We make cordless garden tools and assemble them in our own works. Our dealers now ask for a robotic lawn mower for private lawns that needs no buried wire.

1. Volume is 30,000 a year. Parts and assembly may cost 700 euros a mower.
2. Under open sky it follows a mapped lawn edge within 50 mm. It sees obstacles ahead and on both sides.
3. It cuts at least 210 mm wide, at heights set remotely from 25 to 65 mm. Along a wall on one side it leaves no more than 90 mm uncut.
4. It drives at 0.7 m/s or more on the level, and climbs a 40% slope.
5. It mows for 2 hours on a charge at a mean draw of 60 W. The supply is 21.6 V lithium-ion, as in our other tools.
6. It docks nose first on our existing station. The station's tongue is 68 mm wide, 12 mm thick and 60 mm long, with its middle 138 mm above the ground. Each narrow edge is a contact, for 25.2 V and 6 A.
7. It is at most 800 mm long, 620 mm wide and 350 mm high, so that it passes under shrubs and benches. It weighs no more than 22 kg and is lifted by one handhold.
8. It is sealed to IP66, and stays out in sun and rain all season.
9. It meets EN 50636-2-107, including a manual stop, lift and collision sensing, and guarding against feet and fingers.
10. Driving into a tree at full speed does no damage.
11. The left flank has a covered outlet for our edge trimmer, at battery voltage and 4 A.
12. Dealers change blades, wheels and battery without opening the housing of the main electronics.

The designer's answer:

**What the slope, the roots and the tree ask for**

I size for the mass limit: 22 kg, or 216 N. A 40% slope is 21.8°, so the weight pulls back with 80 N. I add a tenth of the normal load, 20 N, for rolling in grass. At a wheel radius of 122 mm, 100 N needs 12.2 N m. Running into a tree at 0.8 m/s brings 0.5 × 22 × 0.8² = 7.0 J. If a third of the weight rests on two front casters, each carries 36 N. For bumps I take 100 N upward, and another 100 N backward when a roller meets a root.

**Two driven wheels and one disc**

Four driven wheels would grip better, but they need two more motors and two more power bridges. The cost aim decides for two driven wheels at the rear and two casters 450 mm ahead of the axle. It steers by the difference in wheel speed.

The same aim decides the cutter. Two small discs would need two motors and a shared lift, while one disc reaches the width alone. Its blades pivot at a radius of 91 mm and reach 118.5 mm, so it cuts 237 mm. On the centre line it would leave 275 − 118.5 = 156.5 mm beside a wall. I move it 80 mm to the right, which leaves 76.5 mm. The guard then passes the right caster's sweep with 5 mm to spare.

**Wheels that hold their own motors**

Each wheel needs 6.1 N m. Inboard gearmotors about 100 mm long would leave some 150 mm of the 352 mm wide tub, and the main board needs 240 mm. So the motors go into the hubs, as direct-drive outer rotors rated at 6.5 N m and 14 N m peak. With a 120 mm stator and a 24 mm stack, the rated torque asks for 12 kPa of shear in the air gap, which is modest. 0.8 m/s is 63 rpm.

The axle is fixed and hollow, and the leads run through it. The tyre's middle lies between the two bearings. With three times the whole weight on one wheel, 648 N acts 43 mm outside the mount: 27.9 N m on the 16 mm seat with its 8 mm bore (377 mm³) gives 74 MPa. Doubled for the notch of the knurled press fit, that is still under the 190 MPa at which 303 stainless yields. Three cast dogs drive the wheel. At peak each passes 14 / 0.028 / 3 = 167 N, or about 4 MPa on the polypropylene.

**Casters that feel a lift**

Each stem is bent from 9.525 mm stainless rod. Both roller loads together bend it at the bush with 9.6 N m, or 113 MPa. The stem also slides. When the nose is lifted it drops 10 mm, and the magnet on top leaves its sensor. This saves a separate feeler.

**A cutter that moves by itself**

Raising the whole body would change the sensors' view, and a swinging arm would tilt the disc. I slide the motor in its carrier straight up and down, from 20 to 70 mm of cut. The carrier has 0.15 mm of play a side in a bored acetal guide. A worm gearmotor gives 1.5 N m on a pinion of 13.5 mm pitch radius: 111 N, against about 16 N of cutter weight plus the boot. The worm holds the height without a brake. The motor pushes through a dog with lost motion, so the cutter can ride up over a bump. The price is that only its weight lowers it, so the EPDM boot that seals the carrier must be soft.

The six blades, 35 × 18 × 0.61 mm, swing back from stones. At 2,800 rpm each pulls on its screw with about 22 N. The guard's skirt reaches 6 mm below them. It has 8 mm gaps ahead and astern for the grass, and a steel skid plate on the side of the lawn's edge.

**A shell that floats over a sealed box**

A rigid shell with a front switch would miss knocks on the flanks. I put all main electronics in a sealed tub and cover, and float an outer shell over them on four rubber feet. It moves 8 mm fore and aft and sways 1.5°. Four magnets over Hall sensors report the shift.

With two thirds of the weight on the driven wheels and a friction of 0.5, they need 98 mm to stop from 0.8 m/s, far more than the float. Two rubber buffers behind the nose therefore give another 6 mm. 7.0 J over 6 mm is a mean of about 590 N on each.

The handle is part of this shell, so a keeper screw and washer on the sealed cover carry the lift. Twice the weight, 430 N, on 11.4 mm of full 4.2 mm thread is 2.9 MPa of shear.

The joint of tub and cover has 14 screws and a 3.2 mm silicone cord in a 2.4 mm groove, squeezed by 25%. Display, keys and light bar lie outside and are sealed by themselves. Their leads end in M8 plugs, joined once the shell is on. The stop button has two magnets and two sensors, and either channel brakes wheels and disc.

**Sight, supply and docking**

The height limit rules out a mast. The satellite antenna sits under the plastic lid. The keeper's screw and 20 mm washer stand above its middle, and what they cost in reception is to be tested. A front camera with depth sensing and two side cameras look for obstacles. 60 W for 2 hours is 120 Wh, and a 6 Ah pack holds 130 Wh.

The docking slot narrows to 69.2 × 15.2 mm and catches a tongue about 20 mm off line. Its bronze leaves stand 64.8 mm apart, so the tongue bends each by 1.6 mm.

**Making and building it**

At 30,000 a year, moulds pay for every shell. The tub is glass-filled polypropylene, for a stiff sealing flange. Most outer panels are ASA, which stands the sun without paint. The TPE tread is moulded onto its wheel. Motor housings are die cast, then machined at their seats. One small Hall board serves six places.

In each hub motor, stator and mount are pressed on before the shell closes it, so the force of pressing them passes no bearing. The casters, hub motors, main board and cutter go into the tub first, then the sealed cover, the tail and the floating shell. Plugs, lid, wheels and battery follow. A cutter lead with a slack loop follows the lift. For service, the wheels come off by three screws under a snap cap, the blades by one screw each, and the battery through its own hatch below. The battery's leads run from its bay into the tub, and with a bare hole for them an open hatch would also open the sealed housing. So they come with a rubber grommet moulded round them, which closes the hole. The bay then needs its own pressure vent, which sits in the hatch, inside the rib under its seal. Whether clippings clog it is to be tested.

**Check against the brief**

The model below doesn't yet have the wheel brakes asked for here, nor a shell that rises when the handle is lifted. Both hold up its release, and so do the trials of the tread's grip and of the pitch sensor.

- Cost: not costed, so the 700 euros stay open until parts, assembly and wheel brakes are priced. Two driven wheels, one disc, unpainted outer panels and the shared Hall board serve it.
- Edge within 50 mm, and obstacle sensing: to be tested.
- Cut width 237 mm, for 210: met. Uncut strip: 76.5 mm with the wheel at the wall, which leaves 13.5 mm for steering. The 50 mm allowed at a mapped edge would overrun that, so along a wall it must steer by its right camera, to be tested. Heights of 20 to 70 mm, for 25 to 65: met by the stops, but the radio that sets them remotely has still to be chosen. Lowering is to be tested, since I estimate that the boot takes 8 of the 16 N at the lowest cut.
- Speed 0.8 m/s, for 0.7: met by the drive's rating. Slope: torque isn't shown, as 6.1 against 6.5 N m rests on the rolling drag that I assume, and heavier going draws on the 14 N m peak. The drag on turf and the heat in the closed hub have to be measured. Grip is missed at the 0.5 assumed for stopping: 100 N on two thirds of the normal load needs a friction of 0.75, less as weight shifts back uphill, but still more than 0.5. So the tread's lugs are 10 mm deep, which leaves 2.5 mm of TPE under them, and what they add is to be tested on such a slope.
- Two hours: met at 60 W with a new pack, as it takes 120 of 130 Wh. The real mean draw is to be tested. A pack that has lost a tenth holds 117 Wh and misses, so it must be larger, unless the buyer asks for 2 hours only when new.
- Docking: the tongue fits. The approach, and the leaves' heating at 6 A, are to be tested.
- Size about 700 × 550 × 307 mm, for 800 × 620 × 350: met. Mass 19.6 kg, for 22: met as drawn, with 2.4 kg left for the wheel brakes and a larger pack. Lifting by the handle is to be tested, as one screw holds the keeper and the handle pulls behind it; what that lever adds to the 430 N has to be worked out first.
- IP66: to be tested. Between screws I expect the cord's squeeze to fall to about 14%. Sun: visor, camera window, light bar, side panel and display are polycarbonate, so they need a UV-stabilised grade and a weathering test.
- EN 50636-2-107: missed for a lift by the handle, the fenders or the rear panel, as the tail rises while the casters stay down and the disc runs on. For the handle, the shell must first rise under its keeper, by a travel still to be worked out, so that the Hall sensors below it stop the disc. Fenders and rear panel don't move the shell, so the main board carries a pitch sensor to stop it there; until trials show that this tells a lift from a bump, the miss stands. The rest and the tree: to be tested.
- Trimmer outlet: not shown at 4 A, which is the full rating of its socket and fuse. A fuse should carry only about three quarters of its rating steadily, so both must be larger, then tested.
- Dealer service: met for blades, wheels and battery, as the grommet keeps the tub closed while the hatch is open.

There is no parking brake. Shorted motor windings only slow the wheels, so a stopped mower creeps down a steep bank. It could hit someone, so each driven wheel needs a spring-set brake that holds at least 80 × 0.122 / 2 = 4.9 N m without power; its cost, its width and the current that keeps it released have to be worked out. At a friction of 0.5 the locked wheels would still slide, as they hold 0.5 × 2/3 × 200 = 67 N against 80 N, so the 10 mm lugs must hold the parked mower too, to be tested with its nose downhill.

design.py (build123d, millimetres) builds the pieces and their assembly, and ends with product, the parts list, where each made piece names the folder of its shop programs. Its other words: bodies: what moves as one, the first standing still; joins: how the copies of a body hold; joints: a tree, each at 0 in the pose drawn; holds_by: the pair that keeps a setting, or hand, or load; lifted: off the floor for this move; stops: copies that meet at the end of a range; couples: gears, screws, belts and cables; followers: pushed along until they touch; rolls: how it runs on the floor; springs: their two ends; cables: drawn only; order: each copy with the way it comes from, and how far; show: about six seconds of the product at work; along: threaded on before the wire is fixed; bends: pressed aside as the other moves; in_place: wound, tied or threaded where it sits; yearly: how many are made in a year; spec: the ratings, loads, sizes and flows of such a product; turn: leaves its place by turning; drives: what moves each axis; tolerances: datums, sizes and fits that matter, by piece. Part 1 of 4:

FILE: design.py
"""Wire-free robotic lawn mower: x forward from the drive axle, y to the left, z up from the lawn."""

import functools
import math

from build123d import *


# Thread-forming screws: pilot, clearance hole, boss
LARGE_PILOT, LARGE_CLEAR, LARGE_BOSS = 3.3, 4.8, 8.4  # 4.2 screw
MID_PILOT, MID_CLEAR, MID_BOSS = 2.8, 4.2, 7  # 3.5 screw
SMALL_PILOT, SMALL_CLEAR, SMALL_BOSS = 2.3, 3.4, 6  # 2.9 screw
MAGNET_D, MAGNET_H, MAGNET_SEAT = 8, 4, 8.1
BOARD_T = 1.6
SIDES = (1, -1)  # left, right

# Crown of the lid: its summit, and its radii along and across
CROWN_Z, CROWN_X, CROWN_ALONG, CROWN_ACROSS = 310, -140, 3200, 1400
SHELL_WALL, LID_T, SEAM = 3, 2.8, 0.3

# Floating cover, nose to tail. Each station: foot x, y; shoulder crease x, y, z; top edge x, y, z (None: under the lid)
FOOT_Z, SKIRT_Z = 136, 112
NOSE_STATIONS = [
    (557, 0, 546, 0, 177, 510, 0, 197),
    (555, 48, 544, 46, 177, 509, 42, 197),
    (548, 92, 536, 90, 179, 501, 76, 199),
    (533, 128, 521, 127, 183, 482, 106, 208),
    (515, 156, 503, 154, 187, 459, 134, 225),
]
TAIL_STATIONS = [
    (22, 176, 22, 171, 268, 34, 140, None),
    (-48, 137, -46, 132, 275, -24, 118, None),
    (-85, 100, -81, 97, 280, -57, 86, None),
    (-97, 48, -92, 47, 281, -69, 44, None),
    (-99, 0, -94, 0, 282, -71, 0, None),
]
LEFT_STATIONS = [
    (490, 184, 479, 183, 192, 437, 165, None),
    (448, 217, 438, 213, 201, 402, 174, None),
    (388, 231, 380, 227, 208, 360, 177, None),
    (322, 232, 319, 229, 216, 310, 178, None),
    (272, 232, 272, 229, 231, 266, 177, None),
    (215, 232, 215, 229, 244, 212, 173, None),
    (158, 230, 158, 225, 254, 155, 165, None),
    (93, 207, 93, 202, 261, 97, 154, None),
]
RIGHT_STATIONS = [
    (491, 186, 480, 185, 192, 437, 171, None),
    (449, 222, 440, 218, 201, 407, 198, None),
    (393, 238, 390, 235, 216, 373, 222, None),
    (335, 240, 335, 238, 238, 333, 234, None),
    (275, 240, 275, 238, 246, 275, 231, None),
    (218, 240, 218, 237, 250, 220, 215, None),
    (158, 235, 158, 229, 254, 162, 191, None),
    (93, 208, 93, 203, 261, 99, 163, None),
]
ARCH = [(143, 70), (143, 136), (135, 175), (119, 207), (96, 233), (68, 246), (-22, 247), (-69, 256), (-130, 264), (-130, 70)]
HANDLE_WELL = [(52, 133), (-12, 112), (-48, 84), (-59, 40)]
HANDLE_FOOT_Z = 260
NOSE_SEAM, NOSE_BACK_X, NOSE_SKIRT_Z = [(436, 161), (600, 163)], 452, 95
DECK_FRONT = [(484, 84), (454, 129), (436, 150)]
DECK_WINDOW, SPRUE_HOLE, SPRUE_HOLE_D = (272, 398, -68, 92), (100, 34), 8
NOSE_TRIM = [(516, 52), (506, 88), (491, 112), (467, 136), (440, 155)]
SLOT_Z, SLOT_MOUTH, SLOT_THROAT = 138, (561, 65, 17), (532, 35, 8)  # x, half width, half height
SLOT_END_X, CONTACT_SCREW_Y, CONTACT_NOTCH = 512, 48, (42.5, 9.2)  # the notch's reach to the side, and its height

# Lid
LID_NOSE = [(523, 0), (521, 58), (513, 92), (497, 117), (472, 142)]
LID_TAIL = [(44, 137), (16, 108), (5, 56), (3, 0)]
LID_LEFT = [(438, 163), (400, 173), (360, 176), (290, 177), (215, 172), (150, 164), (92, 152)]
LID_RIGHT = [(438, 168), (404, 198), (368, 223), (335, 232), (260, 225), (178, 195), (109, 165)]
LID_SKIRT_Z = 254
RECESS = (132, 440, -50, 52)  # its floor
RECESS_Z, RECESS_FALL, RECESS_FLARE = 283.5, 4, 42
LID_HOOKS = [(125, 138), (290, 160), (425, 118), (125, -150), (375, -185), (425, -118)]
LID_PINS, LID_PIN_D, LID_CATCH_DROP = [(445, 96), (445, -96)], 4, 11

# Bumper band, nose to tail
BUMPER_NOSE = [(578, 0), (577, 42), (571, 88), (556, 132)]
BUMPER_LEFT = [(527, 172), (485, 212), (445, 239), (400, 249), (340, 250), (240, 250), (143, 249)]
BUMPER_RIGHT = [(527, 174), (485, 218), (447, 245), (402, 255), (340, 256), (240, 256), (143, 253)]
BUMPER_Z, BUMPER_TOP, BUMPER_LEDGE, BUMPER_DIP, BUMPER_STEP_Y = 68, 127, 28, 18, (165, 175)
FLUTE_X, FLUTE_PITCH, FLUTE_COUNT, FLUTE_DEPTH = 186, 30.5, 6, 5
BUMPER_SCREWS = [(165, 240), (300, 241), (468, 213), (158, -244), (385, -247), (468, -218)]
NOSE_SCREWS, NOSE_TAB_Z = [(555, 102), (555, -102)], NOSE_SKIRT_Z + 1
NOSE_EARS, NOSE_EAR_X, NOSE_EAR_Z = [(side * 157.5, 178) for side in SIDES], 488, (172, 190)  # an ear behind each seam bears the nose: its screw as y, z; its face; its foot and top

# Front visor, light bar and camera window
LIGHT_BAR_DROP, LIGHT_BAR_PROUD = 18, 5
LIGHT_STRIP = (136, 5.5, 12.5)  # half width; its edges under the lid's face
WINDOW, VISOR_Z = (-43, 43, 197, 219), 192
LIGHT_BAR_GATE_Y = 81.4
VISOR_SCREWS, VISOR_TAB_Z = [(472, 72), (472, -72)], 212
LIGHT_BOARD, LIGHT_BOARD_X, LIGHT_BOARD_Z, TROUGH_X = (124, 9), 506, 230.6, 500  # the board is potted in a trough behind the bar

# Display, in a frame that leans forward with the lid
DISPLAY_TILT, DISPLAY_ORIGIN = 8, (261, 0, 288)
DISPLAY_PLAN, DISPLAY_CORNERS = (-84, 84, -241, -44), (2, 2, 30, 30)
DISPLAY_RIDGE = [(-250, -1.8), (-85, 3.5), (-35, -3.8)]  # y, height of the face
DISPLAY_DEPTH, DISPLAY_WALL, RING_INSET, RING_W, LENS_T = 27, 2.5, 3.5, 3.5, 2
DISPLAY_RIM, DISPLAY_RIB_PITCH, LID_BEVEL = 3.5, 3.5, (14, 1.5)  # fine ribs under a smooth rim; the lid dips toward them
DISPLAY_SCREWS = [(u, y) for u in (-74, 74) for y in (-195, -82)]
MATRIX, MATRIX_DROP, MATRIX_LEAD, POST_HOLE_D = (-66, 66, -230, -88), 12, (-30, -164), 8.4
MATRIX_BOARD, MATRIX_CORNERS = [edge - way * RING_INSET for edge, way in zip(DISPLAY_PLAN, (-1, 1, -1, 1))], [max(r - RING_INSET, 2) for r in DISPLAY_CORNERS]  # it reaches under the ring
RING_SLOTS, RING_FIN_T, RING_FIN_END = [(78.75, -157, 1.9, 150), (-78.75, -157, 1.9, 150), (0, -235.75, 140, 1.9), (0, -49.25, 100, 1.9)], 1.3, -10.4  # middle and size
RING_GATE, LENS_GATE, GATE_PIP_Z = (0, -49.3), (0, -53), -4.5
MATRIX_SCREWS = [(u, y) for u in (-61.5, 61.5) for y in (-225.5, -92.5)]

# Side panel (right), port cover (left) and the side cameras' funnels, as x, z
PANEL_Y, PANEL_SEAT_Y, PANEL_WALL = -244, -229, 2.5
PANEL = [(175, 138), (341, 138), (344, 274), (177, 298)]
PANEL_SCREWS = [(190, 160), (325, 160), (190, 235), (328, 236)]
RIGHT_MOUTH = [(252, 197), (319, 196), (321, 224), (255, 232)]
LEFT_MOUTH = [(316, 173), (378, 173), (377, 199), (317, 208)]
BEZEL_GATE = (323, 230.55, LEFT_MOUTH[0][1] - 2.45)
RIGHT_LENS, LEFT_LENS, THROAT_Y = (269, 214), (332, 190), 212
FACET_DEPTH, FACET_FOOT_Z = 0.9, (165, 132)  # the shallow facet under each funnel, right and left
PORT = [(165, 147), (280, 147), (280, 267), (165, 280)]
PORT_Y, PORT_TAPER, PORT_GATE_X = 232, 6, 271
PORT_HOOK_Z, PORT_HOOK_ROOTS, PORT_HOOK_DRAFT, PORT_CATCH_Y = 190, (227, 229), 0.7, 215

# Stop button and keys
STOP_X, STOP_SIZE, STOP_TOP = 196, (42, 76), 293
TRAY, TRAY_WALL, STOP_FLOOR_Z, KEYPAD_SEAT_Z = (115, 280, -67, 69), 2.5, 269, 266  # the sunken part of the deck that carries both
STOP_HINGE_X, STOP_HEM, STOP_PIN_D, STOP_ARM, STOP_SADDLE_Y, STOP_CLAMP_X = 127, 275, 4, (60, 2.2), 34, 121.5
STOP_GUIDE_Y, STOP_MAGNET, STOP_MAGNET_Z, STOP_SENSOR_X = 27, (205, 10), 261.5, 215.7
STOP_SWING = math.degrees(math.asin((STOP_HEM - STOP_FLOOR_Z) / (STOP_X + STOP_SIZE[0] / 2 - STOP_HINGE_X)))
STOP_POSTS, STOP_CLAMPS, STOP_MAGNETS = ([(x, side * y) for side in SIDES] for x, y in ((STOP_X, STOP_GUIDE_Y), (STOP_CLAMP_X, STOP_SADDLE_Y), STOP_MAGNET))
SPRING_D, SPRING_WIRE, SPRING_FITTED, SPRING_FREE = 9, 0.7, STOP_TOP - 2.5 - STOP_FLOOR_Z, 27
KEY_X, KEY_Y, KEY_SIZE, KEY_TOP = 243, (-26, 0, 26), 18, 281
KEY_BOARD, KEY_BOARD_Z, KEY_LEAD, SWITCH_H = (213, 255, -35, 35), 262, (226, 27, 259.4), 7
KEYPAD_FLANGE, KEYPAD_FOOT_Z, KEYPAD_WALL, KEYPAD_SCREWS = (211, 268, -41, 49), 256, 2, [(246, 44), (263, -22)]
KEY_TRAVEL, PLUNGER_D, KEY_STEM_D, KEY_HOLE_D = 0.3, 3.5, 5.6, 12.5

# Rocking feet and collision magnets
FEET, FEET_TOP = [(92, 128), (92, -128), (410, 135), (410, -135)], 222
WELL_WALL, FLOAT, GIVE, SWAY = 2.5, 8, 6, 1.5  # the cover floats so far each way; head-on, two rubber buffers then give so far again
BUFFER_D, BUFFER_H, BUFFER_FLOOR, BUFFERS = 25, 15, 4, [(76, 125), (-76, 125)]  # as y, z
KEEPER, KEEPER_D, TURRET_D = (78, 0, 287), 14, 28  # neck in a slot: the cover sways about it, and the handle lifts the mower by it
COLLISION_MAGNETS = [(92, 62), (92, -62), (420, 40), (420, -40)]
ROOF_X, ROOF_Z, ROOF_FALL = 20, 272, 6  # roof of the upper cover

# Rear panel and fenders
REAR_PLAN, REAR_TOP, REAR_BOTTOM, REAR_LEAN = [(15, 201), (-86, 198), (-107, 146), (-122, 86)], 224, 104, 6
BADGE, BADGE_PLATE, SCOOP = (-66, 66, 136, 174), (-58, 58, 143, 169), [(110, 136), (200, 136), (200, 190), (112, 172)]
COMB_Y = [20 * k for k in range(-5, 6)]
FENDER_SECTION = [(135, 229.5), (150, 232.5), (165, 243), (180, 256), (198, 266), (225, 271), (250, 266), (272, 254)]
FENDER_PLAN = [(82, 213), (82, 266), (-120, 266), (-120, 200), (-90, 184), (-116, 88), (-38, 88), (-18, 128), (-30, 172), (0, 187)]
FENDER_CORNERS = [8, 16, 18, 14, 12, 3, 8, 10, 12, 30]
FENDER_BEVEL = (11, 11)  # at each end: width, angle
FENDER_SCREWS, FENDER_SEAT = [(-32, 124), (-50, 100)], 227.5
FENDER_RIBS, FENDER_RIB_Y, FENDER_RIB_DEPTH = [-82 + 11 * k for k in range(5)], (138, 204), 14
FENDER_TIES, FENDER_PROP = [(-14, 190), (-60, 186)], (-36, 158)  # screws from under the rear panel, and the post that bears it there
FENDER_POSTS = [(x, side * y) for x, y in FENDER_SCREWS for side in SIDES]
TIE_SCREWS = [(x, side * y) for x, y in FENDER_TIES for side in SIDES]

# Drive wheel, along its axle from the tyre's inner face
WHEEL_R, TYRE_R, TYRE_W, WHEEL_Y = 122, 112, 52, 216
RIM_IN, RIM_OUT, LUGS = 105.8, 109.5, 18
CAP_R, CAP_RISE, CAP_WALL, CAP_BEAD_Z, CAP_BEADS = 105, 7, 2.4, 45.6, 10
CAP_WINDOW = [(-4, 92), (2, 33), (39, 21), (29, 86)]
CAP_RECESS = [(-15, 112), (-85, 72), (-13, 68)]
WHEEL_DISC_Z, WHEEL_DRUM_R, WHEEL_WEB_Z, WHEEL_SCREW_R, WHEEL_PILOT_D = 40, 82, 14, 28, 36
DOG_D, DOG_H = 10, 3.95  # three dogs drive the wheel, and its screws tighten on them

# Base tub
TUB_PLAN, TUB_CORNER, TUB_WALL, TUB_DRAFT = [(495, 96), (470, 144), (411, 176), (-48, 176), (-85, 116)], 24, 3.5, 2
RIM_Z, FLOOR_Z, DEEP_Z, STEP_X = 165, 112, 66, 116
CASE_SCREWS = [(x, side * y) for x, y in ((507, 62), (442, 173), (309, 188), (191, 188), (73, 188), (-52, 184), (-97, 62)) for side in (1, -1)]  # spread along the seal, and clear of the left camera
EAR_R, EAR_DEPTH, EAR_RIB_T, EAR_RIB_Y, EAR_RIB_END = 6, 17, 2.2, 6, 18  # ribs tie each screw's ear to the wall
EAR_PLAN = [(-EAR_R, 5), (10, 15)]  # half an ear, from its screw toward the wall
SEAL_CORD, SEAL_GROOVE_W, SEAL_GROOVE_DEPTH = 3.2, 4.4, 2.4
SEAL_Z = [face - SEAL_GROOVE_DEPTH + SEAL_CORD / 2 for face in (RIM_Z, DEEP_Z)]  # at the rim, at the hatch
BAY, BAY_TOP, STRAP_Z = (32, 90, -88, 88), 150, 72
PACK = (36, 86, -84, 66, 76)  # x, x, y, y, height
STRAP, STRAP_T = (36, 216), 1.21
BAY_X = (BAY[0] + BAY[1]) / 2
STRAP_SCREWS = [(BAY_X + dx, y) for dx in (-10, 10) for y in (-100, 100)]
HATCH, HATCH_SEAL = (10, 112, -131, 131), (25, 97, -116, 116)
HATCH_SCREWS = [(17, 60), (17, -60), (105, 0), (BAY_X, 124), (BAY_X, -124)]
PACK_LEAD, PACK_SOCKET, PACK_LOOP, HATCH_RIB_H = (77, 77.5), (64, 81), (39, 136), 8  # hole in the roof; x, z of the sockets and of the leads' loop
PACK_HOLE_D, HATCH_VENT, HATCH_VENT_T = 14.5, (BAY_X, 0), 3.8  # the hole takes the leads' grommet; the bay's vent, and the hatch's thickness there
CHARGE_SOCKET, CHARGE_TAIL = (462, 0), (24, 20)  # the plug's tail: ahead of the socket, below the floor
MAIN_BOARD, MAIN_AT = (96, 240), (-24, 0, 92)
MAIN_HOLES = [(x, y) for x in (-42, 42) for y in (-114, 0, 114)]
MAIN_PLUGS = {"left motor": (24, 106), "right motor": (24, -106), "cutter": (24, -13), "pack": (40, 55), "charge": (40, 34), "lift": (42, 15), "port": (-40, 72), "pack signal": (-42, 88),
              "antenna": (-42, 48), "vision": (-42, 24), "left caster": (-42, -14), "right caster": (-42, -28), "height": (-42, -44), "display": (-42, -64), "keypad": (-42, 101)}

# Upper cover and what it carries
LEDGE_Z, COVER_WALL, COVER_FLANGE = 178, 3, 3.5
DOME_PLAN, DOME_DRAFT = [(445, 68), (335, 140), (165, 140), (25, 58)], 4
CAMERA_Y, CAMERA_H, CAMERA_HOLES = 156, 24, [(-16, -6), (16, -6), (16, 6)]
FRONT_CAMERA_X, FRONT_CAMERA_HOLES = 470, [(dx, y) for dx in (-9, 9) for y in (-37, 37)]
VISION_BOARD, VISION_AT = (100, 84), (354, 18, 214)
VISION_HOLES = [(x, y) for x in (-45, 45) for y in (-37, 37)]
VISION_PLUGS = {"main": (-44, -2), "sounder": (-44, 26), "front camera": (44, 4), "light": (44, -14), "left camera": (-24, -36), "right camera": (-24, 36),
                "hall 1": (-4, -36), "hall 2": (-4, 36), "hall 3": (28, -36), "hall 4": (28, 36)}
HALL_BOARD, HALL_REACH, HALL_PEG, HALL_PLUG = (-15, 20, -6, 6), 16, 8, -10  # about its screw; how far sensor, peg and plug lie from it
# The collision sensors of one diagonal lie ahead of their magnets, those of the other behind: a shift sets the diagonals apart, which no bounce, pitch or roll does
HALL_OFFSET = 4.5
HALL_SPOTS = [((x + way * HALL_OFFSET, y + math.copysign(HALL_OFFSET, y)), -math.copysign(turn, y)) for (x, y), way, turn in zip(COLLISION_MAGNETS, (1, -1, -1, 1), (130, 150, 70, 66))]  # sensor, heading
SOUNDER, SOUNDER_EAR = (300, 8, 246), 20
TRACKER = (257, 108)
PORT_SOCKET, VENT, DISPLAY_SOCKET = (222, 154), (130, 140), (170, -156)  # the display is plugged in through the wheel arch
ROOF_SOCKETS, SOCKET_PAD_D, M8_TAIL = {"Keypad": (345, 70), "Light": (374, -40)}, 26, (22, 17)  # and these through the deck's window
ANTENNA, ANTENNA_D, ANTENNA_EAR_R, STAND_Z, STAND_SCREW_Y = (82, 0, 242), 84, 46, 161.5, 8
FOOT_NECK_D, FOOT_FLAT, FOOT_KEY, FOOT_SEAT, FOOT_STEM = 18, 7.5, 2, FEET_TOP - 3, [(4.4, 0), (4.2, -14), (0, -14)]

CASTERS, TRAIL, CASTER_DROP = [(450, 120), (450, -120)], 30, 10
ROLLER_R, ROLLER_HALF, ROLLER_SEAT, ROLLER_BEARING = 44, 24, 11, (9.525, 22.225, 7.14)  # R6 bearing
STEM_D, STEM_BEND, STEM_TOP, STEM_KNEE, STEM_SIDE, STEM_END = ROLLER_BEARING[0], 15, 149, 90, 40, -18.7
STEM_PIN, SPACER = (2, 14), (9.7, 13.5, 1)
STEM_PIN_Y = ROLLER_SEAT + ROLLER_BEARING[2] + SPACER[2] + STEM_PIN[0] / 2
TOWER_D, TOWER_TOP, BUSH_TOP, BUSH_BORE, BUSH_SCREW_R = 21, 158, 135, 9.7, 20
BUSH_FLANGE, THRUST_FACE, THRUST_WASHER, THRUST_PIN = FLOOR_Z - 4.5, FLOOR_Z - 2, (10.5, 20, 2), (3, 20)  # the nose rests on a washer, and that on a cross pin
THRUST_PIN_Z, HOLDER_TOP = THRUST_FACE - THRUST_WASHER[2] - THRUST_PIN[0] / 2, TOWER_TOP - 1.5

# Hub motor, along its axle from the tub's seat
SEAT_Y, SEAT_T, MOUNT_R, MOUNT_PILOT_D, MOUNT_SCREW = 173, 4, 37, 26, 18
MOUNT_BORE, MOUNT_END, GATE_FLAT = 16, 26, 0.7
MOUNT_RING, ROTOR_RING, CUTTER_RING = (62, 2.5), (138, 1.5), (46, 2)  # O-rings: bore, cord
MOUNT_GROOVE, ROTOR_GROOVE, CUTTER_GROOVE = 2, 1.15, 1.55
AXLE = [(MOUNT_BORE + 0.04, MOUNT_END), (17, 46), (22, 56), (20.04, 66), (15, 68.8), (12, 77)]  # diameter, end
AXLE_KNURLS = [(17, 25), (57, 65)]  # on the seats of the mount and the stator
AXLE_BORE, AXLE_PORT_Z, END_BEARING_Z = 8, 51, 69
MAIN_BEARING, END_BEARING, SHAFT_SEAL = (17, 35, 10), (12, 28, 8), (17, 30, 6)  # 6003, 6001, DIN 3760
MAIN_SEAT_R, END_SEAT_R = (bearing[1] / 2 - 0.01 for bearing in (MAIN_BEARING, END_BEARING))
STATOR_D, STACK, ROTOR_BORE, ROTOR_D, TEETH = 120, (46, 70), 121.4, 136, 18
SHELL_MOUTH, SHELL_FLOOR, SHELL_SCREW_R, SHELL_SCREWS = 36, 76, 75, 6
WHEEL_SEAT = WHEEL_Y + WHEEL_DISC_Z - SEAT_Y

# Cutter, about its spindle, drawn at a cutting height of 60
CUTTER, CUT_HEIGHT, CUT_RANGE = (250, -80), 60, (20, 70)
BLADES, BLADE, BLADE_T, BLADE_BEVEL, BLADE_PIVOT_R, BLADE_HOLE = 6, (-8, 27, -9, 9), 0.61, 20, 91, 6.3
SHOULDER_D, SHOULDER_H, BLADE_HEAD, SOCKET = 6, 1.4, (11, 3), (3, 2.4)
DISC_R, DISC_SEAT, INSERT_FLANGE = 100, CUT_HEIGHT + 1.2, 0.8
HUB_R, HUB_Z, HUB_FLANGE, HUB_H, HUB_SCREW_R, SHAFT_D, SHAFT_FLAT = 21, CUT_HEIGHT + 12, 6, 11, 15, 8, 3
GUARD_R, GUARD_TOP, GUARD_HEM, GUARD_SCREW_R = 124.7, CUT_HEIGHT + 22, CUT_HEIGHT - 6, 33.5
GUARD_SEAT, GUARD_RING, GUARD_RING_H = GUARD_TOP - 3, (38.2, 40.4), 5.5  # a ring under the boot's flange keeps it squeezed between the screws
COMB_TOP, COMB_GAP, COMB_PITCH, COMB_GAPS = CUT_HEIGHT + 6, 8, 11.5, 17  # the grass goes through the skirt, ahead and astern; a finger doesn't
SKID_R, SKID_T, SKID_SCREW_R, SKID_ANGLES = 132, 1.21, 127, (240, 270, 300)  # plate under the blades on the side of the lawn's edge
INSERT_D, INSERT_BOSS = 5.7, 13  # core of the blade inserts, whose knurl of 6.3 is melted into the disc
CARRIER_R, CARRIER_Z, CARRIER_TOP, CARRIER_FLOOR, MOTOR_SCREW_R = 41, CUT_HEIGHT + 24, CUT_HEIGHT + 158, 4, 19
GUIDE_R = CARRIER_R + 0.15
CHIMNEY_R, CHIMNEY_TOP = 62, 138
GUIDE_Z, GUIDE_T, GUIDE_ENDS, GUIDE_SCREW_R = 140, 3.5, (118, 180), 78
GUIDE_CORE_D, GUIDE_CORE_DEPTH = 4, 8.5  # the feet of the guide's bosses are cored blind from below
MODULE, PINION_TEETH, RACK_W, PINION_AT = 1.5, 18, 8, (58, 165)
BOOT_R, BOOT_FOLDS, BOOT_HALF = (49.5, 60), 14, 1.25  # the inner folds stand clear of the rack, which runs down inside them
BOOT_BEAD = (2, 0.6, 0.7)  # foot, tip and height of the bead that seals each flange: it is soft enough to follow guide and guard between their screws
DOG_SLEEVE_D, DOG_FLANGE_R, DOG_FINGER, DOG_GROOVE = 9.5, 10, (6.6, 9.4, 60), 3.5  # the finger's radii and angle, and how deep it runs in the pinion
DOG_FOOT, DOG_FACE, DOG_TOP = -0.2 - RACK_W / 2, RACK_W / 2 + 0.2, 8.5
LIFT_SHAFT_END = DOG_FOOT + 0.2
LIFT_TURN = math.degrees(2 / (MODULE * PINION_TEETH))  # of the pinion, for a millimetre of lift
LIFT_WALL_Y, LIFT_SCREWS = (9, 12), [(x, z) for x in (49, 82) for z in (156, 174)]
LUG_X, LUG_Z, LUG_H = -51, CUT_HEIGHT + 140, 12
HEIGHT_BOARD, HEIGHT_BOARD_Y, HEIGHT_SCREWS, HEIGHT_PLUG = (-72, -46, 152, 218), -9.6, [(-66, 158), (-66, 212)], (-66, 185)

# Charging contact: a leaf that stands 2.5 into the slot and gives way into a notch of its wall
CONTACT_T, CONTACT_W, CONTACT_BEND_R, CONTACT_TAIL, CONTACT_EYE = 0.46, 8, 1, 8, 5.5
CONTACT_LEGS, CONTACT_BENDS = (10.4, 14.5, 8.5), (75, 55)  # free, as without the station's tongue; the tip hides behind the funnel's wall


# ---------------------------------------------------------------- shapes that many pieces use


def slope(degrees):
    return math.tan(math.radians(degrees))


def polar(radius, degrees):
    return radius * math.cos(math.radians(degrees)), radius * math.sin(math.radians(degrees))


def circle(radius, count, start=0):
    return [polar(radius, start + 360 * k / count) for k in range(count)]


def rect(x0, x1, y0, y1):
    return [(x0, y0), (x1, y0), (x1, y1), (x0, y1)]


def centred(x, y, length, width):
    return rect(x - length / 2, x + length / 2, y - width / 2, y + width / 2)


def both_sides(left):
    """A closed outline from its left half."""
    return [*left, *((x, -y) for x, y in reversed(left) if y)]


def outline(points, radii=0, inset=0, z=0):
    """A polygon with round corners, moved inward by inset."""
    corners = [Vector(x, y, z) for x, y in points]
    radii = radii if isinstance(radii, (list, tuple)) else [radii] * len(corners)
    hand = math.copysign(1, sum(a.cross(b).Z for a, b in zip(corners, corners[1:] + corners[:1])))
    arcs = []
    for before, here, after, radius in zip(corners[-1:] + corners, corners, corners[1:] + corners[:1], radii):
        come, go = (here - before).normalized(), (after - here).normalized()
        here += Vector(-come.Y - go.Y, come.X + go.X) * (hand * inset / (1 + come.dot(go)))
        half = math.acos(max(-1, min(1, come.dot(go)))) / 2
        r = radius and max(radius - inset * hand * math.copysign(1, come.cross(go).Z), 0.4)
        arcs.append((here - come * r * math.tan(half), here + (go - come).normalized() * r * (1 / math.cos(half) - 1), here + go * r * math.tan(half), r))
    edges = []
    for (start, middle, end, r), following in zip(arcs, arcs[1:] + arcs[:1]):
        if r:
            edges.append(Edge.make_three_point_arc(start, middle, end))
        edges.append(Edge.make_line(end, following[0]))
    return Wire(edges)


def prism(points, radii, z0, z1, draft=0, inset=0, at=Plane.XY):
    """The outline at z0, leaning in by the draft toward z1."""
    if not draft:
        return at * Solid.extrude(Face(outline(points, radii, inset, z0)), (0, 0, z1 - z0))
    return at * Solid.make_loft([outline(points, radii, inset, z0), outline(points, radii, inset + abs(z1 - z0) * slope(draft), z1)], ruled=True)


def block(x0, x1, y0, y1, z0, z1):
    return Solid.make_box(x1 - x0, y1 - y0, z1 - z0, Plane((x0, y0, z0)))


def boss(d, z0, z1, draft=0.5, on=(0, 0), at=Plane.XY):
    """A round post, d across at its tip z1 and wider toward its root z0."""
    way = Plane((*on, z0), x_dir=(1, 0, 0), z_dir=(0, 0, math.copysign(1, z1 - z0)))
    if not draft:
        return at * Solid.make_cylinder(d / 2, abs(z1 - z0), way)
    return at * Solid.make_cone(d / 2 + abs(z1 - z0) * slope(draft), d / 2, abs(z1 - z0), way)


def bore(d, z0, z1, on=(0, 0), at=Plane.XY):
    return boss(d, z0, z1, 0, on, at)


def pilot(d, mouth, floor, on=(0, 0), at=Plane.XY):
    """A cored hole, d across at its mouth."""
    return boss(d - 2 * abs(floor - mouth) * slope(0.5), mouth, floor, 0.5, on, at)


def flatted(d, flat, z0, z1):
    """A shaft, or its hole, with a flat at that distance from the axis."""
    return bore(d, z0, z1) & block(-d, flat, -d, d, min(z0, z1), max(z0, z1))


def rib(a, b, thickness, z0, z1, at=Plane.XY):
    """A rib from a to b, of that thickness at its free edge z1."""
    a, b = Vector(a), Vector(b)
    side = Vector(a.Y - b.Y, b.X - a.X).normalized() * (thickness / 2)
    return prism([(p.X, p.Y) for p in (a - side, b - side, b + side, a + side)], 0, z1, z0, -0.5, at=at)


def gusset(foot, toe, thickness, z0, z1):
    """A rib whose edge falls from z1 over its foot to z0 at its toe."""
    way = Vector(toe) - Vector(foot)
    side = Plane((*foot, 0), x_dir=way, z_dir=(way.Y, -way.X, 0))
    return rib(foot, toe, thickness, z0, z1) & prism([(-2, z0), (way.length, z0), (0, z1), (-2, z1)], 0, -3, 3, at=side)


def tab(root, tip, screw, y, z, thickness):
    """A forked tab along x, of that thickness at its screw."""
    slot = sorted((screw - math.copysign(MID_CLEAR / 2, tip - root), tip + math.copysign(5, tip - root)))
    blade = prism(rect(y - 8, y + 8, z, z + thickness), 0, root, tip, 0.5, -abs(screw - root) * slope(0.5), FRONT)
    return blade - prism(rect(*slot, y - MID_CLEAR / 2, y + MID_CLEAR / 2), 2, z - 1, z + thickness + 1)


def turned(profile):
    """A profile of (radius, z) revolved about Z."""
    return Solid.revolve(Face(Wire.make_polygon([(r, 0, z) for r, z in profile])), 360, Axis.Z)


def tapped_hole(d, pitch, depth):
    """A blind thread along +z, with the drilled hole 2.5 deeper."""
    core = (d - pitch) / 2
    return turned([(0, 0), (d / 2, 0), (d / 2, depth), (core, depth), (core, depth + 2.5), (0, depth + 2.5 + core * slope(31))])


def ring_groove(ring, face, depth):
    """The groove of an O-ring in a face that looks along +z."""
    inner, outer = ring[0] / 2, ring[0] / 2 + 1.3 * ring[1]
    return turned([(inner - 0.2, face + 0.5), (inner, face - depth), (outer, face - depth), (outer + 0.2, face + 0.5)])


def cord(path, d):
    """A round cord along a closed path."""
    return Solid.sweep(Face(Wire.make_circle(d / 2, Plane(path @ 0, x_dir=(0, 0, 1), z_dir=path % 0))), path)


def merged(*shapes):
    return shapes[0].fuse(*shapes[1:])


def largest(shape):
    return max(shape.solids(), key=lambda solid: solid.volume)


def band(path, spans, section):
    """A strip along a path in plan; section(point) gives its corners as (inset, z), and each span is (from, to, steps)."""
    faces, ends = [], []
    for start, end, steps in spans:
        sections = []
        for k in range(steps + 1):
            point, way = path @ (t := start + (end - start) * k / steps), path % t
            sections.append([Vector(point.X + way.Y * inset, point.Y - way.X * inset, z) for inset, z in section(point)])
        rails = [Edge.make_spline(list(points), parameters=list(range(steps + 1))) for points in zip(*sections)]
        faces += [Face.make_surface_from_curves(a, b) for a, b in zip(rails, rails[1:] + rails[:1])]
        ends += [sections[0], sections[-1]]
    return Solid(Shell(faces + [Face(Wire.make_polygon(ends[k])) for k in (0, -1)]))


RIGHT = Plane.XZ  # x, z, and outward to the right
LEFT = Plane((0, 0, 0), x_dir=(-1, 0, 0), z_dir=(0, 1, 0))  # -x, z, and outward to the left
FRONT = Plane.YZ  # y, z, and forward
DISPLAY = Plane(DISPLAY_ORIGIN, x_dir=(1, 0, -slope(DISPLAY_TILT)), z_dir=(slope(DISPLAY_TILT), 0, 1))


# ---------------------------------------------------------------- the skin


def crown_z(x, y):
    return CROWN_Z - (x - CROWN_X) ** 2 / (2 * CROWN_ALONG) - y**2 / (2 * CROWN_ACROSS)


def roof_z(x):
    return ROOF_Z - (x - ROOF_X) * slope(ROOF_FALL)


def under_crown(drop):
    """All that lies lower than drop under the lid's crown."""
    x0, length, width, degree = -160, 780, 600, 8
    steps = [(k / degree, k * (degree - k) / degree**2 / (degree - 1) / 2) for k in range(degree + 1)]  # place of a pole, and how far it stands off the crown
    pole = lambda x, y, rise: (x, y, crown_z(x, y) - drop + rise)
    poles = [[pole(x0 + u * length, (v - 0.5) * width, a * length**2 / CROWN_ALONG + b * width**2 / CROWN_ACROSS) for v, b in steps] for u, a in steps]
    return Solid.extrude(Face.make_bezier_surface(poles), (0, 0, -300))


def flank(points, steps):
    """A curve from the nose to the tail that crosses the centre line squarely at both."""
    side = math.copysign(1, points[1].Y)
    reach = [(points[1] - points[0]).length / steps[1], (points[-1] - points[-2]).length / (steps[-1] - steps[-2])]
    return Edge.make_spline(points, [(0, side * reach[0], 0), (0, -side * reach[1], 0)], parameters=steps, scale=False)


def paces(points):
    return [sum((b - a).length for a, b in zip(points[:k], points[1:])) for k in range(len(points))]


@functools.cache
def hull(inset):
    """The floating cover's outer body, ruled between its hem, foot, shoulder crease and top edge."""
    sides = []
    for side, middle in ((1, LEFT_STATIONS), (-1, RIGHT_STATIONS)):
        rows = NOSE_STATIONS + middle + TAIL_STATIONS
        feet = [Vector(r[0], side * r[1], FOOT_Z) for r in rows]
        creases = [Vector(r[2], side * r[3], r[4]) for r in rows]
        edges = [Vector(r[5], side * r[6], r[7] or crown_z(r[5], r[6]) - LID_T) for r in rows]
        tops = [edge + (edge - crease).normalized() * 5 for crease, edge in zip(creases, edges)]
        steps = paces(creases)
        ways = [[curve.tangent_at(p) * side for p in loop] for loop in (feet, creases, tops) for curve in [flank(loop, steps)]]
        loops = []
        for foot, crease, top, foot_way, crease_way, top_way in zip(feet, creases, tops, *ways):
            out = Vector(foot_way.Y, -foot_way.X).normalized()
            wall, shoulder = crease_way.cross(crease - foot).normalized(), crease_way.cross(top - crease).normalized()
            foot, top = foot - out * inset, top - top_way.cross(top - crease).normalized() * inset
            crease -= (wall + shoulder) * (inset / (1 + wall.dot(shoulder)))
            loops.append((foot + out * 2 - Vector(0, 0, 75 + inset), foot, crease, top, Vector(top.X, top.Y, 330 - inset)))
        sides.append([flank(list(loop), steps) for loop in zip(*loops)])
    faces = [Face.make_surface_from_curves(a, b) for curves in sides for a, b in zip(curves, curves[1:])]
    return Solid(Shell(faces + [Face(Wire([sides[0][k], sides[1][k]])) for k in (0, -1)]))


@functools.cache
def cover_body(inset):
    """The hull under the lid, with the seats of the display and the side panel."""
    seat = prism(rect(*DISPLAY_PLAN[:2], -270, DISPLAY_PLAN[3]), DISPLAY_CORNERS, -DISPLAY_DEPTH - inset, 30, -DISPLAY_TILT - 2, -1.5 - inset, DISPLAY)
    niche = prism(rect(PANEL[0][0] - 1, PANEL[2][0] + 1, -270, PANEL_SEAT_Y), 1, FOOT_Z, 320, -0.5, -inset)
    niche_foot = prism(rect(PANEL[0][0] - 1, PANEL[2][0] + 1, -270, PANEL_SEAT_Y), 1, FOOT_Z, 50, 0.5, -inset)
    return (hull(inset) & under_crown(LID_T + inset)).cut(seat).cut(niche, niche_foot)


def magnet_seat_z(x):
    return round(roof_z(x)) + 5


def cover_wells(grow):
    """The wells for the four cover screws, the keeper and the four collision magnets."""
    wells = [boss(15 + 2 * grow, 310, FEET_TOP + WELL_WALL - grow, 1.5, spot) for spot in FEET]
    wells.append(prism(rect(KEEPER[0] - 10.5 - FLOAT, KEEPER[0] + 10.5 + FLOAT + GIVE, -10.5, 10.5), 10, KEEPER[2] - 0.3 - grow, 310, -1.5, -grow))
    return wells + [boss(MAGNET_SEAT + 2 * grow, 310, magnet_seat_z(x) + 2 - min(grow, 2), 0.7, (x, y)) for x, y in COLLISION_MAGNETS]


def key_tray(grow):
    """The sunken floor under the stop button, and the lower seat of the keypad."""
    x0, x1, y0, y1 = TRAY
    floors = prism([(x0 - 9, STOP_FLOOR_Z - grow), (KEYPAD_FLANGE[0] - 0.5 - grow, STOP_FLOOR_Z - grow), (KEYPAD_FLANGE[0] - 0.4 - grow, KEYPAD_SEAT_Z - grow), (x1, KEYPAD_SEAT_Z - grow), (x1, 310), (x0 - 9, 310)], 0, -99, 99, at=RIGHT)
    return prism(rect(x0, x1 + 20, y0, y1), 12, KEYPAD_SEAT_Z - 5, 310, -2, -grow) & floors


def stop_saddle(y):
    """A U that takes a pin of the stop button; a washer on the boss behind it keeps the pin in."""
    top, half = STOP_HEM + STOP_PIN_D / 2 + 0.2, STOP_PIN_D / 2 + 0.2
    seat = prism([(STOP_HINGE_X + u, z) for u, z in ((-half, STOP_HEM - half + 0.2), (half, STOP_HEM - half + 0.2), (half + 0.1, top + 1), (-half - 0.1, top + 1))], [2.1, 2.1, 0, 0], -y - 5, -y + 5, at=RIGHT)
    return (rib((STOP_CLAMP_X, y), (STOP_HINGE_X + 4.5, y), 3, STOP_FLOOR_Z - 1, top) + boss(SMALL_BOSS, STOP_FLOOR_Z - 1, top, 0.5, (STOP_CLAMP_X, y))) - seat


def handle_well(grow):
    return prism(both_sides(HANDLE_WELL), [4, 60, 40, 60, 60, 40, 60, 4], 310, HANDLE_FOOT_Z - 10, 3, -grow)


def handle_wall(grow):
    """The well as far as its wall runs; the wall's ends lean."""
    return handle_well(grow) & prism([(-99, HANDLE_FOOT_Z), (33, HANDLE_FOOT_Z), (37, 320), (-99, 320)], 0, -200, 200, at=RIGHT)


def arch():
    """The wheel arches, right across the mower."""
    return prism(ARCH, [0, 60, 60, 60, 50, 30, 100, 100, 0, 0], -300, 300, at=RIGHT)


def port_opening(inset=0):
    return prism([(-x, z) for x, z in PORT], 4, PORT_Y + 6, 168, PORT_TAPER, inset - 0.6, LEFT)


def port_edges():
    """The x of the port's rear and front edge, and the way out of the port there."""
    return [(PORT[0][0], -1), (PORT[1][0], 1)]


def left_facet():
    (rear, top), (front, _) = LEFT_MOUTH[:2]
    return prism(rect(-front, -rear, FACET_FOOT_Z[1], top), 1, PORT_Y + 4, 218, 3, -0.6, LEFT) - hull(FACET_DEPTH)


def bezel_opening(inset=0):
    return prism([(-x, z) for x, z in LEFT_MOUTH], 2.5, PORT_Y + 4, 218, 1, inset - 2.6, LEFT)


def panel_openings():
    """The funnel's window and the screw holes in the side panel's seat."""
    return [prism(rect(248, 310, 195, 234), 4, 240, 220, 2, 0, RIGHT), *(bore(MID_CLEAR, 240, 220, spot, RIGHT) for spot in PANEL_SCREWS)]


def lid_catch_z(x, y):
    return round(crown_z(x, y) - LID_T - SHELL_WALL - LID_CATCH_DROP, 1)


def hook_slot(x, y):
    return prism(centred(x, y, 4, 11), 0, 230, 310) & block(x - 9, x + 9, y - 9, y + 9, crown_z(x, y) - 9, 310)


def nose_opening():
    return prism(both_sides([*DECK_FRONT, *NOSE_SEAM]), 0, 100, 300)


def over_nose_ear(y):
    """The room above an ear, through which the nose's shoulder passes."""
    return nose_opening() & prism(centred(NOSE_EAR_X - SHELL_WALL / 2, y, SHELL_WALL + 4, 20), 0, NOSE_EAR_Z[1], NOSE_EAR_Z[1] + 20, -5)


def nose_ear(y, z):
    """A plate across the seam, forked for the nose's screw; a web beside the fork ties it to the wall."""
    side, foot, root, half = math.copysign(1, y), NOSE_EAR_Z[0], NOSE_EAR_Z[1] + 10, MID_CLEAR / 2
    plate = prism(rect(NOSE_EAR_X - SHELL_WALL, NOSE_EAR_X, y - side * 6.5, y + side * 25), 0, foot, root, -0.5, (z - foot) * slope(0.5))
    web = rib((NOSE_EAR_X - 1, y + side * 6), (NOSE_EAR_X + 15, y + side * 6), 1.8, root, foot)
    fork = prism([(y - half - 0.1, foot - 1), (y + half + 0.1, foot - 1), (y + half, z + half), (y - half, z + half)], [0, 0, 2, 2], NOSE_EAR_X - SHELL_WALL - 1, NOSE_EAR_X + 1, at=FRONT)
    return merged(plate, web).cut(fork, over_nose_ear(y)) & hull(1.5)


def make_floating_cover():
    with BuildPart() as cover:
        add(cover_body(0))
        add(cover_body(SHELL_WALL), mode=Mode.SUBTRACT)
        add(arch(), mode=Mode.SUBTRACT)
        # Wells, bosses and catches under the deck
        hanging = [*cover_wells(WELL_WALL), *(boss(MID_BOSS, 280, VISOR_TAB_Z + 2.5, 0.7, spot) for spot in VISOR_SCREWS)]
        hanging += [rib((x - 3.4, y - 5), (x - 3.4, y + 5), 2.2, crown_z(x, y), lid_catch_z(x, y)) for x, y in LID_HOOKS]
        hanging += [rib((x, y - 12.3), (x, y + 12.3), FOOT_KEY, 310, FEET_TOP) for x, y in FEET]
        add([shape & under_crown(LID_T + 1.5) for shape in hanging])
        add([prism(rect(x - out * 2.4, x + out * 0.8, PORT_CATCH_Y, 235), 0, PORT_HOOK_Z - 8, 290) & hull(1.5) for x, out in port_edges()])  # catches of the port cover
        add(cover_wells(0), mode=Mode.SUBTRACT)
        add([bore(LARGE_CLEAR, FEET_TOP - 1, FEET_TOP + 5, spot) for spot in FEET], mode=Mode.SUBTRACT)
        add(prism(centred(KEEPER[0] + GIVE / 2, 0, KEEPER_D + 2 * FLOAT + GIVE + 0.1, KEEPER_D + 0.6), KEEPER_D / 2 + 0.04, KEEPER[2] - 4, KEEPER[2]), mode=Mode.SUBTRACT)
        add([pilot(MID_PILOT, VISOR_TAB_Z, crown_z(*spot) - 6, spot) for spot in VISOR_SCREWS], mode=Mode.SUBTRACT)
        # Tray for the stop button and the keypad
        add([key_tray(TRAY_WALL) & cover_body(1.5), *(boss(SMALL_BOSS, KEYPAD_SEAT_Z - 1, KEYPAD_SEAT_Z - 10, 0.5, spot) for spot in KEYPAD_SCREWS)])
        add(key_tray(0), mode=Mode.SUBTRACT)
        add([stop_saddle(y) for _, y in STOP_CLAMPS])
        add([pilot(SMALL_PILOT, STOP_HEM + 2.2, STOP_FLOOR_Z - 3, spot) for spot in STOP_CLAMPS] + [pilot(SMALL_PILOT, KEYPAD_SEAT_Z, KEYPAD_SEAT_Z - 8.5, spot) for spot in KEYPAD_SCREWS], mode=Mode.SUBTRACT)
        openings = [(rect(*KEY_BOARD), 2, KEYPAD_WALL + 0.5), (rect(STOP_MAGNET[0] - 7, KEY_BOARD[0], -STOP_MAGNET[1] - 6.5, STOP_MAGNET[1] + 6.5), 3, 0), *((centred(x - 0.3, y, 7.5, 6.8), 3.2, 0) for x, y in STOP_POSTS)]
        add([prism(plan, r, KEYPAD_SEAT_Z - 2.6, STOP_FLOOR_Z + 0.1, -1, -grow) for plan, r, grow in openings], mode=Mode.SUBTRACT)
        # Carrying handle
        add(handle_wall(SHELL_WALL) & cover_body(1.5))
        add(handle_well(0), mode=Mode.SUBTRACT)
        # Hem and openings
        add(block(-200, 700, -300, 300, 0, SKIRT_Z), mode=Mode.SUBTRACT)
        add(nose_opening(), mode=Mode.SUBTRACT)
        add([prism(rect(*DECK_WINDOW), 12, 230, 320), bore(SPRUE_HOLE_D, 290, 320, SPRUE_HOLE)], mode=Mode.SUBTRACT)
        add([port_opening(), bezel_opening(), left_facet(), *panel_openings()], mode=Mode.SUBTRACT)
        gates = [(-BEZEL_GATE[0], BEZEL_GATE[2], 4, 1.2), (-PORT_GATE_X, PORT[0][1] + 0.5, 5, 2.2)]  # room for the gates of bezel and port cover
        add([prism(centred(*gate), 0, PORT_Y + 4, 218, 1, at=LEFT) for gate in gates], mode=Mode.SUBTRACT)
        add([hook_slot(*spot) for spot in LID_HOOKS] + [bore(LID_PIN_D + 0.4, crown_z(*spot) - 9, 310, spot) for spot in LID_PINS], mode=Mode.SUBTRACT)
        add([bore(MID_CLEAR + 0.6, -4, 2, at=Plane((DISPLAY * Pos(u, y, -DISPLAY_DEPTH)).position - Vector(0.2, 0, 0))) for u, y in DISPLAY_SCREWS], mode=Mode.SUBTRACT)
        add(bore(24, -7, 4, at=Plane((DISPLAY * Pos(*MATRIX_LEAD, -DISPLAY_DEPTH)).position)), mode=Mode.SUBTRACT)  # the display's gland
        # Ears for the nose and tabs for the bumper
        add([nose_ear(*spot) for spot in NOSE_EARS])
        for x, y in BUMPER_SCREWS:
            inward = Vector(-0.68, -math.copysign(0.73, y)) if x > NOSE_BACK_X else Vector(0, -math.copysign(1, y))
            root = Vector(x, y) + inward * 14
            add(rib(Vector(x, y) - inward * 4.5, root, 14, SKIRT_Z, SKIRT_Z + SHELL_WALL) - hull(1.5))
        add([bore(MID_CLEAR, SKIRT_Z - 1, SKIRT_Z + 4, spot) for spot in BUMPER_SCREWS], mode=Mode.SUBTRACT)
    return largest(cover.part)


def charging_slot(grow, end_x):
    """The funnel that leads the station's tongue between the contacts."""
    stations = [SLOT_MOUTH, SLOT_THROAT, (end_x, SLOT_THROAT[1] - 0.4, SLOT_THROAT[2] - 0.4)]
    return FRONT * Solid.make_loft([outline(centred(0, SLOT_Z, 2 * w, 2 * h), h * 0.6, -grow * (1.2 if x > SLOT_THROAT[0] else 1), x) for x, w, h in stations], ruled=True)


def contact_notch():
    reach, height = CONTACT_NOTCH
    return prism(centred(0, SLOT_Z, 2 * reach, height), 0.5, SLOT_END_X - 1, SLOT_THROAT[0] + 14, -0.5, at=FRONT)


# The buffers stand FLOAT ahead of the tub's leaning front wall
BUFFER_X = round(TUB_PLAN[0][0] - (RIM_Z - BUFFERS[0][1] - BUFFER_D / 2) * slope(TUB_DRAFT) + FLOAT + BUFFER_H, 1)

def buffer_post(y, z):
    """A tube with a screw boss and four webs in it."""
    tube = boss(BUFFER_D, 560, BUFFER_X, 0.5, (y, z), FRONT) - pilot(BUFFER_D - 3.4, BUFFER_X, 561, (y, z), FRONT)
    webs = [rib((y - u, z - v), (y + u, z + v), 1.3, 560, BUFFER_X, FRONT) for u, v in circle(BUFFER_D / 2 - 1, 4)[:2]]
    return merged(tube, *webs, boss(MID_BOSS, 560, BUFFER_X, 0.5, (y, z), FRONT)) - pilot(MID_PILOT, BUFFER_X, BUFFER_X + 29, (y, z), FRONT)


def nose_trim():
    return prism(both_sides(NOSE_TRIM), [60, 60, 60, 60, 0, 0, 60, 60, 60, 60], 165, 270)


def make_nose_panel():
    with BuildPart() as nose:
        add(hull(0) & prism(both_sides(NOSE_SEAM), 0, NOSE_SKIRT_Z, 260, 0, SEAM) & block(NOSE_BACK_X, 600, -200, 200, 0, 300))
        add(hull(SHELL_WALL), mode=Mode.SUBTRACT)
        add(nose_trim(), mode=Mode.SUBTRACT)
        contact_bosses = [boss(SMALL_BOSS, 550, SLOT_END_X, 0.5, (side * CONTACT_SCREW_Y, SLOT_Z), FRONT) for side in (1, -1)]
        add(merged(charging_slot(2.5, SLOT_END_X), *contact_bosses) & hull(1.5))
        add([charging_slot(0, SLOT_END_X - 1), contact_notch()], mode=Mode.SUBTRACT)
        add([buffer_post(*spot) & hull(1.5) for spot in BUFFERS])
        add([pilot(SMALL_PILOT, SLOT_END_X, SLOT_END_X + 22, (side * CONTACT_SCREW_Y, SLOT_Z), FRONT) for side in (1, -1)], mode=Mode.SUBTRACT)
        add([tab(x - 20, x + 4, x, y, NOSE_TAB_Z, SHELL_WALL) - hull(1.5) for x, y in NOSE_SCREWS])  # for the bumper
        # Bosses for the floating cover's ears
        add([boss(MID_BOSS, NOSE_EAR_X + 20, NOSE_EAR_X, 0.5, spot, FRONT) & hull(1.5) for spot in NOSE_EARS])
        add([pilot(MID_PILOT, NOSE_EAR_X, NOSE_EAR_X + 11, spot, FRONT) for spot in NOSE_EARS], mode=Mode.SUBTRACT)
    return largest(nose.part)


@functools.cache
def bumper_path():
    left, right = BUMPER_NOSE + BUMPER_LEFT, BUMPER_NOSE + BUMPER_RIGHT
    return Edge.make_spline([*(Vector(x, y) for x, y in reversed(left)), *(Vector(x, -y) for x, y in right[1:])])


def bumper_band(section):
    """A section, given by the height of the top edge, carried round the bumper and down the step at the nose."""
    path = bumper_path()
    marks = [min((k / 1000 for k in range(1001)), key=lambda t: abs((path @ t).Y - y)) for y in (*reversed(BUMPER_STEP_Y), *(-y for y in BUMPER_STEP_Y))]
    spans = list(zip([0, *marks], [*marks, 1], (14, 1, 14, 1, 14)))
    return band(path, spans, lambda p: section(BUMPER_TOP - BUMPER_DIP * (abs(p.Y) < sum(BUMPER_STEP_Y) / 2)))


def flutes(grow, top):
    side = -BUMPER_RIGHT[-2][1]
    grooves = [[(x - 13.5, side - 2), (x + 13.5, side - 2), (x + 5.5, side + FLUTE_DEPTH), (x - 5.5, side + FLUTE_DEPTH)] for x in (FLUTE_X + k * FLUTE_PITCH for k in range(FLUTE_COUNT))]
    return [prism(groove, 0, BUMPER_Z - (not grow), top, -1, -grow) for groove in grooves]


def bumper_filling():
    """All that lies inside the middle of the bumper's wall."""
    return bumper_band(lambda top: [(1.5, BUMPER_Z), (2.5, top - 1), (28, top + 27 * slope(BUMPER_LEDGE) - 1.7), (28, BUMPER_Z)])


def make_bumper():
    ledge, filled = slope(BUMPER_LEDGE), bumper_filling()
    with BuildPart() as bumper:
        add(bumper_band(lambda top: [(0, BUMPER_Z), (1, top), (30, top + 29 * ledge), (30, top + 29 * ledge - 3.4), (4, top + 3 * ledge - 3.4), (SHELL_WALL, BUMPER_Z)]))
        add([shape & filled for shape in flutes(2.6, 140)])
        add(flutes(0, 145), mode=Mode.SUBTRACT)
        end_x = BUMPER_LEFT[-1][0]
        add(rib((end_x + 1.7, -300), (end_x + 1.7, 300), 2.6, 145, BUMPER_Z) & filled)
        add(prism([(end_x - 9, BUMPER_Z), (end_x + 0.6, BUMPER_Z), (end_x + 1.5, 145), (end_x - 9, 145)], 0, -300, 300, at=RIGHT), mode=Mode.SUBTRACT)
        # Bosses for the floating cover and the nose
        seats = [(spot, SKIRT_Z + SHELL_WALL) for spot in BUMPER_SCREWS] + [(spot, NOSE_TAB_Z + SHELL_WALL) for spot in NOSE_SCREWS]
        add([boss(MID_BOSS, 145, z, 0.5, spot) & filled for spot, z in seats])
        add([pilot(MID_PILOT, z, z + 12, spot) for spot, z in seats], mode=Mode.SUBTRACT)
        add(hull(-0.6), mode=Mode.SUBTRACT)
    return largest(bumper.part)


@functools.cache
def brow_path():
    return Edge.make_spline([Vector(p) for p in [(438, 165), *reversed(LID_NOSE), *((x, -y) for x, y in LID_NOSE[1:]), (438, -165)]])


def brow_band(section):
    """A section, given by the height of the lid's edge, carried round the front of the lid."""
    return band(brow_path(), [(0, 1, 20)], lambda p: section(crown_z(p.X, p.Y)))


def visor_band(outer, inner):
    return brow_band(lambda z: [(outer - 2.5, z - LIGHT_BAR_DROP), (inner - 2.5, z - LIGHT_BAR_DROP), (inner + 3, 178), (outer + 3, 178)])


def window_opening(inset=0):
    return prism(rect(*WINDOW), 3, 526, 510, 2, inset, FRONT)


def make_visor():
    with BuildPart() as visor:
        add(visor_band(0, 2.7) & block(NOSE_BACK_X, 600, -160, 160, VISOR_Z, 260))
        frame = prism(rect(*WINDOW), 3, 526, 510, 1, -3, FRONT) - prism(rect(*WINDOW), 3, 509, 527, 1, -0.75, FRONT)
        add(frame & visor_band(1.3, 9))
        add([hull(-SEAM), window_opening()], mode=Mode.SUBTRACT)
        # Room for the gates of the window and the light bar
        gates = [(0, WINDOW[3] - 1, 4, 3.6), (LIGHT_BAR_GATE_Y, crown_z(516, LIGHT_BAR_GATE_Y) - LIGHT_BAR_DROP + 1, 5, 3.4)]
        add([prism(centred(*gate), 0, 526, 510, 2, at=FRONT) for gate in gates], mode=Mode.SUBTRACT)
        add([tab(530, x - 6, x, y, VISOR_TAB_Z, 2.5) & visor_band(1.3, 60) for x, y in VISOR_SCREWS])
    return largest(visor.part)


def make_camera_window():
    with BuildPart() as window:
        add(visor_band(0.2, 2.7) & window_opening(0.05))
    return window.part


def light_board_room(x):
    """The mouth of the light bar's trough, as far forward as x."""
    return prism(centred(0, LIGHT_BOARD_Z, *LIGHT_BOARD), 2, x, TROUGH_X, -1, -0.2 - (LIGHT_BOARD_X - x) * slope(1), FRONT)


def make_light_bar():
    top, bottom = LID_T + 0.3, LIGHT_BAR_DROP - 0.05
    with BuildPart() as bar:
        add(brow_band(lambda z: [(0.3, z - top - 0.1), (-LIGHT_BAR_PROUD, z - 15), (-3.5, z - bottom), (0.2, z - bottom + 0.1), (-1.2, z - 14.5), (3.8, z - top)]) & prism(rect(-161, 161, 150, 260), 0, 440, 600, 1, at=FRONT))
        add(hull(-SEAM), mode=Mode.SUBTRACT)
        behind = brow_band(lambda z: [(1.8, z - top), (-3.2, z - 15), (-1, z - bottom + 0.5), (30, z - bottom + 0.5), (30, z - top)])
        half, upper, lower = LIGHT_STRIP
        face = lambda drop: 0.3 - (LIGHT_BAR_PROUD + 0.3) * (drop - top - 0.1) / (15 - top - 0.1)
        strip = brow_band(lambda z: [(face(upper) + 0.45, z - upper), (face(lower) + 0.45, z - lower), (face(lower) - 1, z - lower - 0.4), (face(upper) - 1, z - upper + 0.4)])
        add(strip & prism(rect(-half, half, 150, 260), 0, 440, 600, -1, at=FRONT), mode=Mode.SUBTRACT)
        plan = centred(0, LIGHT_BOARD_Z, *LIGHT_BOARD)
        trough = prism(plan, 2, TROUGH_X, 530, -0.5, -1.5, FRONT) - prism(plan, 2, TROUGH_X, 531, 0.5, 0.6, FRONT) - light_board_room(LIGHT_BOARD_X)
        add(trough & behind)
    return largest(bar.part)


def make_light_potting():
    with BuildPart() as resin:
        add(light_board_room(LIGHT_BOARD_X - BOARD_T))
        add(bore(3.1, TROUGH_X, LIGHT_BOARD_X, (0, LIGHT_BOARD_Z), FRONT), mode=Mode.SUBTRACT)  # the lead
    return resin.part


def lid_plan(inset=0):
    """The lid's outline, drawn up from z = 200 to above the mower."""
    curves = []
    for side, middle in ((1, LID_LEFT), (-1, LID_RIGHT)):
        points = [Vector(x, side * y, 200) for x, y in LID_NOSE + middle + LID_TAIL]
        edge = flank(points, paces(points))
        curves.append(flank([p + Vector(-way.Y, way.X) * (side * inset) for p in points for way in [edge.tangent_at(p)]], paces(points)))
    return Solid.extrude(Face(Wire(curves)), (0, 0, 130))


def lid_body(inset):
    """All that lies under the lid's face, with the recess for the keys."""
    floor = Plane((RECESS[0], 0, RECESS_Z), x_dir=(1, 0, -slope(RECESS_FALL)), z_dir=(slope(RECESS_FALL), 0, 1))
    return under_crown(inset) - prism(rect(0, RECESS[1] - RECESS[0], *RECESS[2:]), 8, -inset, 24, -RECESS_FLARE, -inset * 0.4, floor)


def lid_hook(x, y):
    """A springy arm whose barb lies 0.8 under a catch of the floating cover; the barb's ramp lets the lid be prised off."""
    root, catch = crown_z(x, y) - 1.5, lid_catch_z(x, y)
    profile = [(0, root), (1.7, root), (1.7, catch + 0.3), (3.1, catch - 0.5), (3.1, catch - 1), (1.2, catch - 5), (0.4, catch - 5)]
    return prism([(x - u, z) for u, z in profile], 0, -y - 4, -y + 4, at=RIGHT)
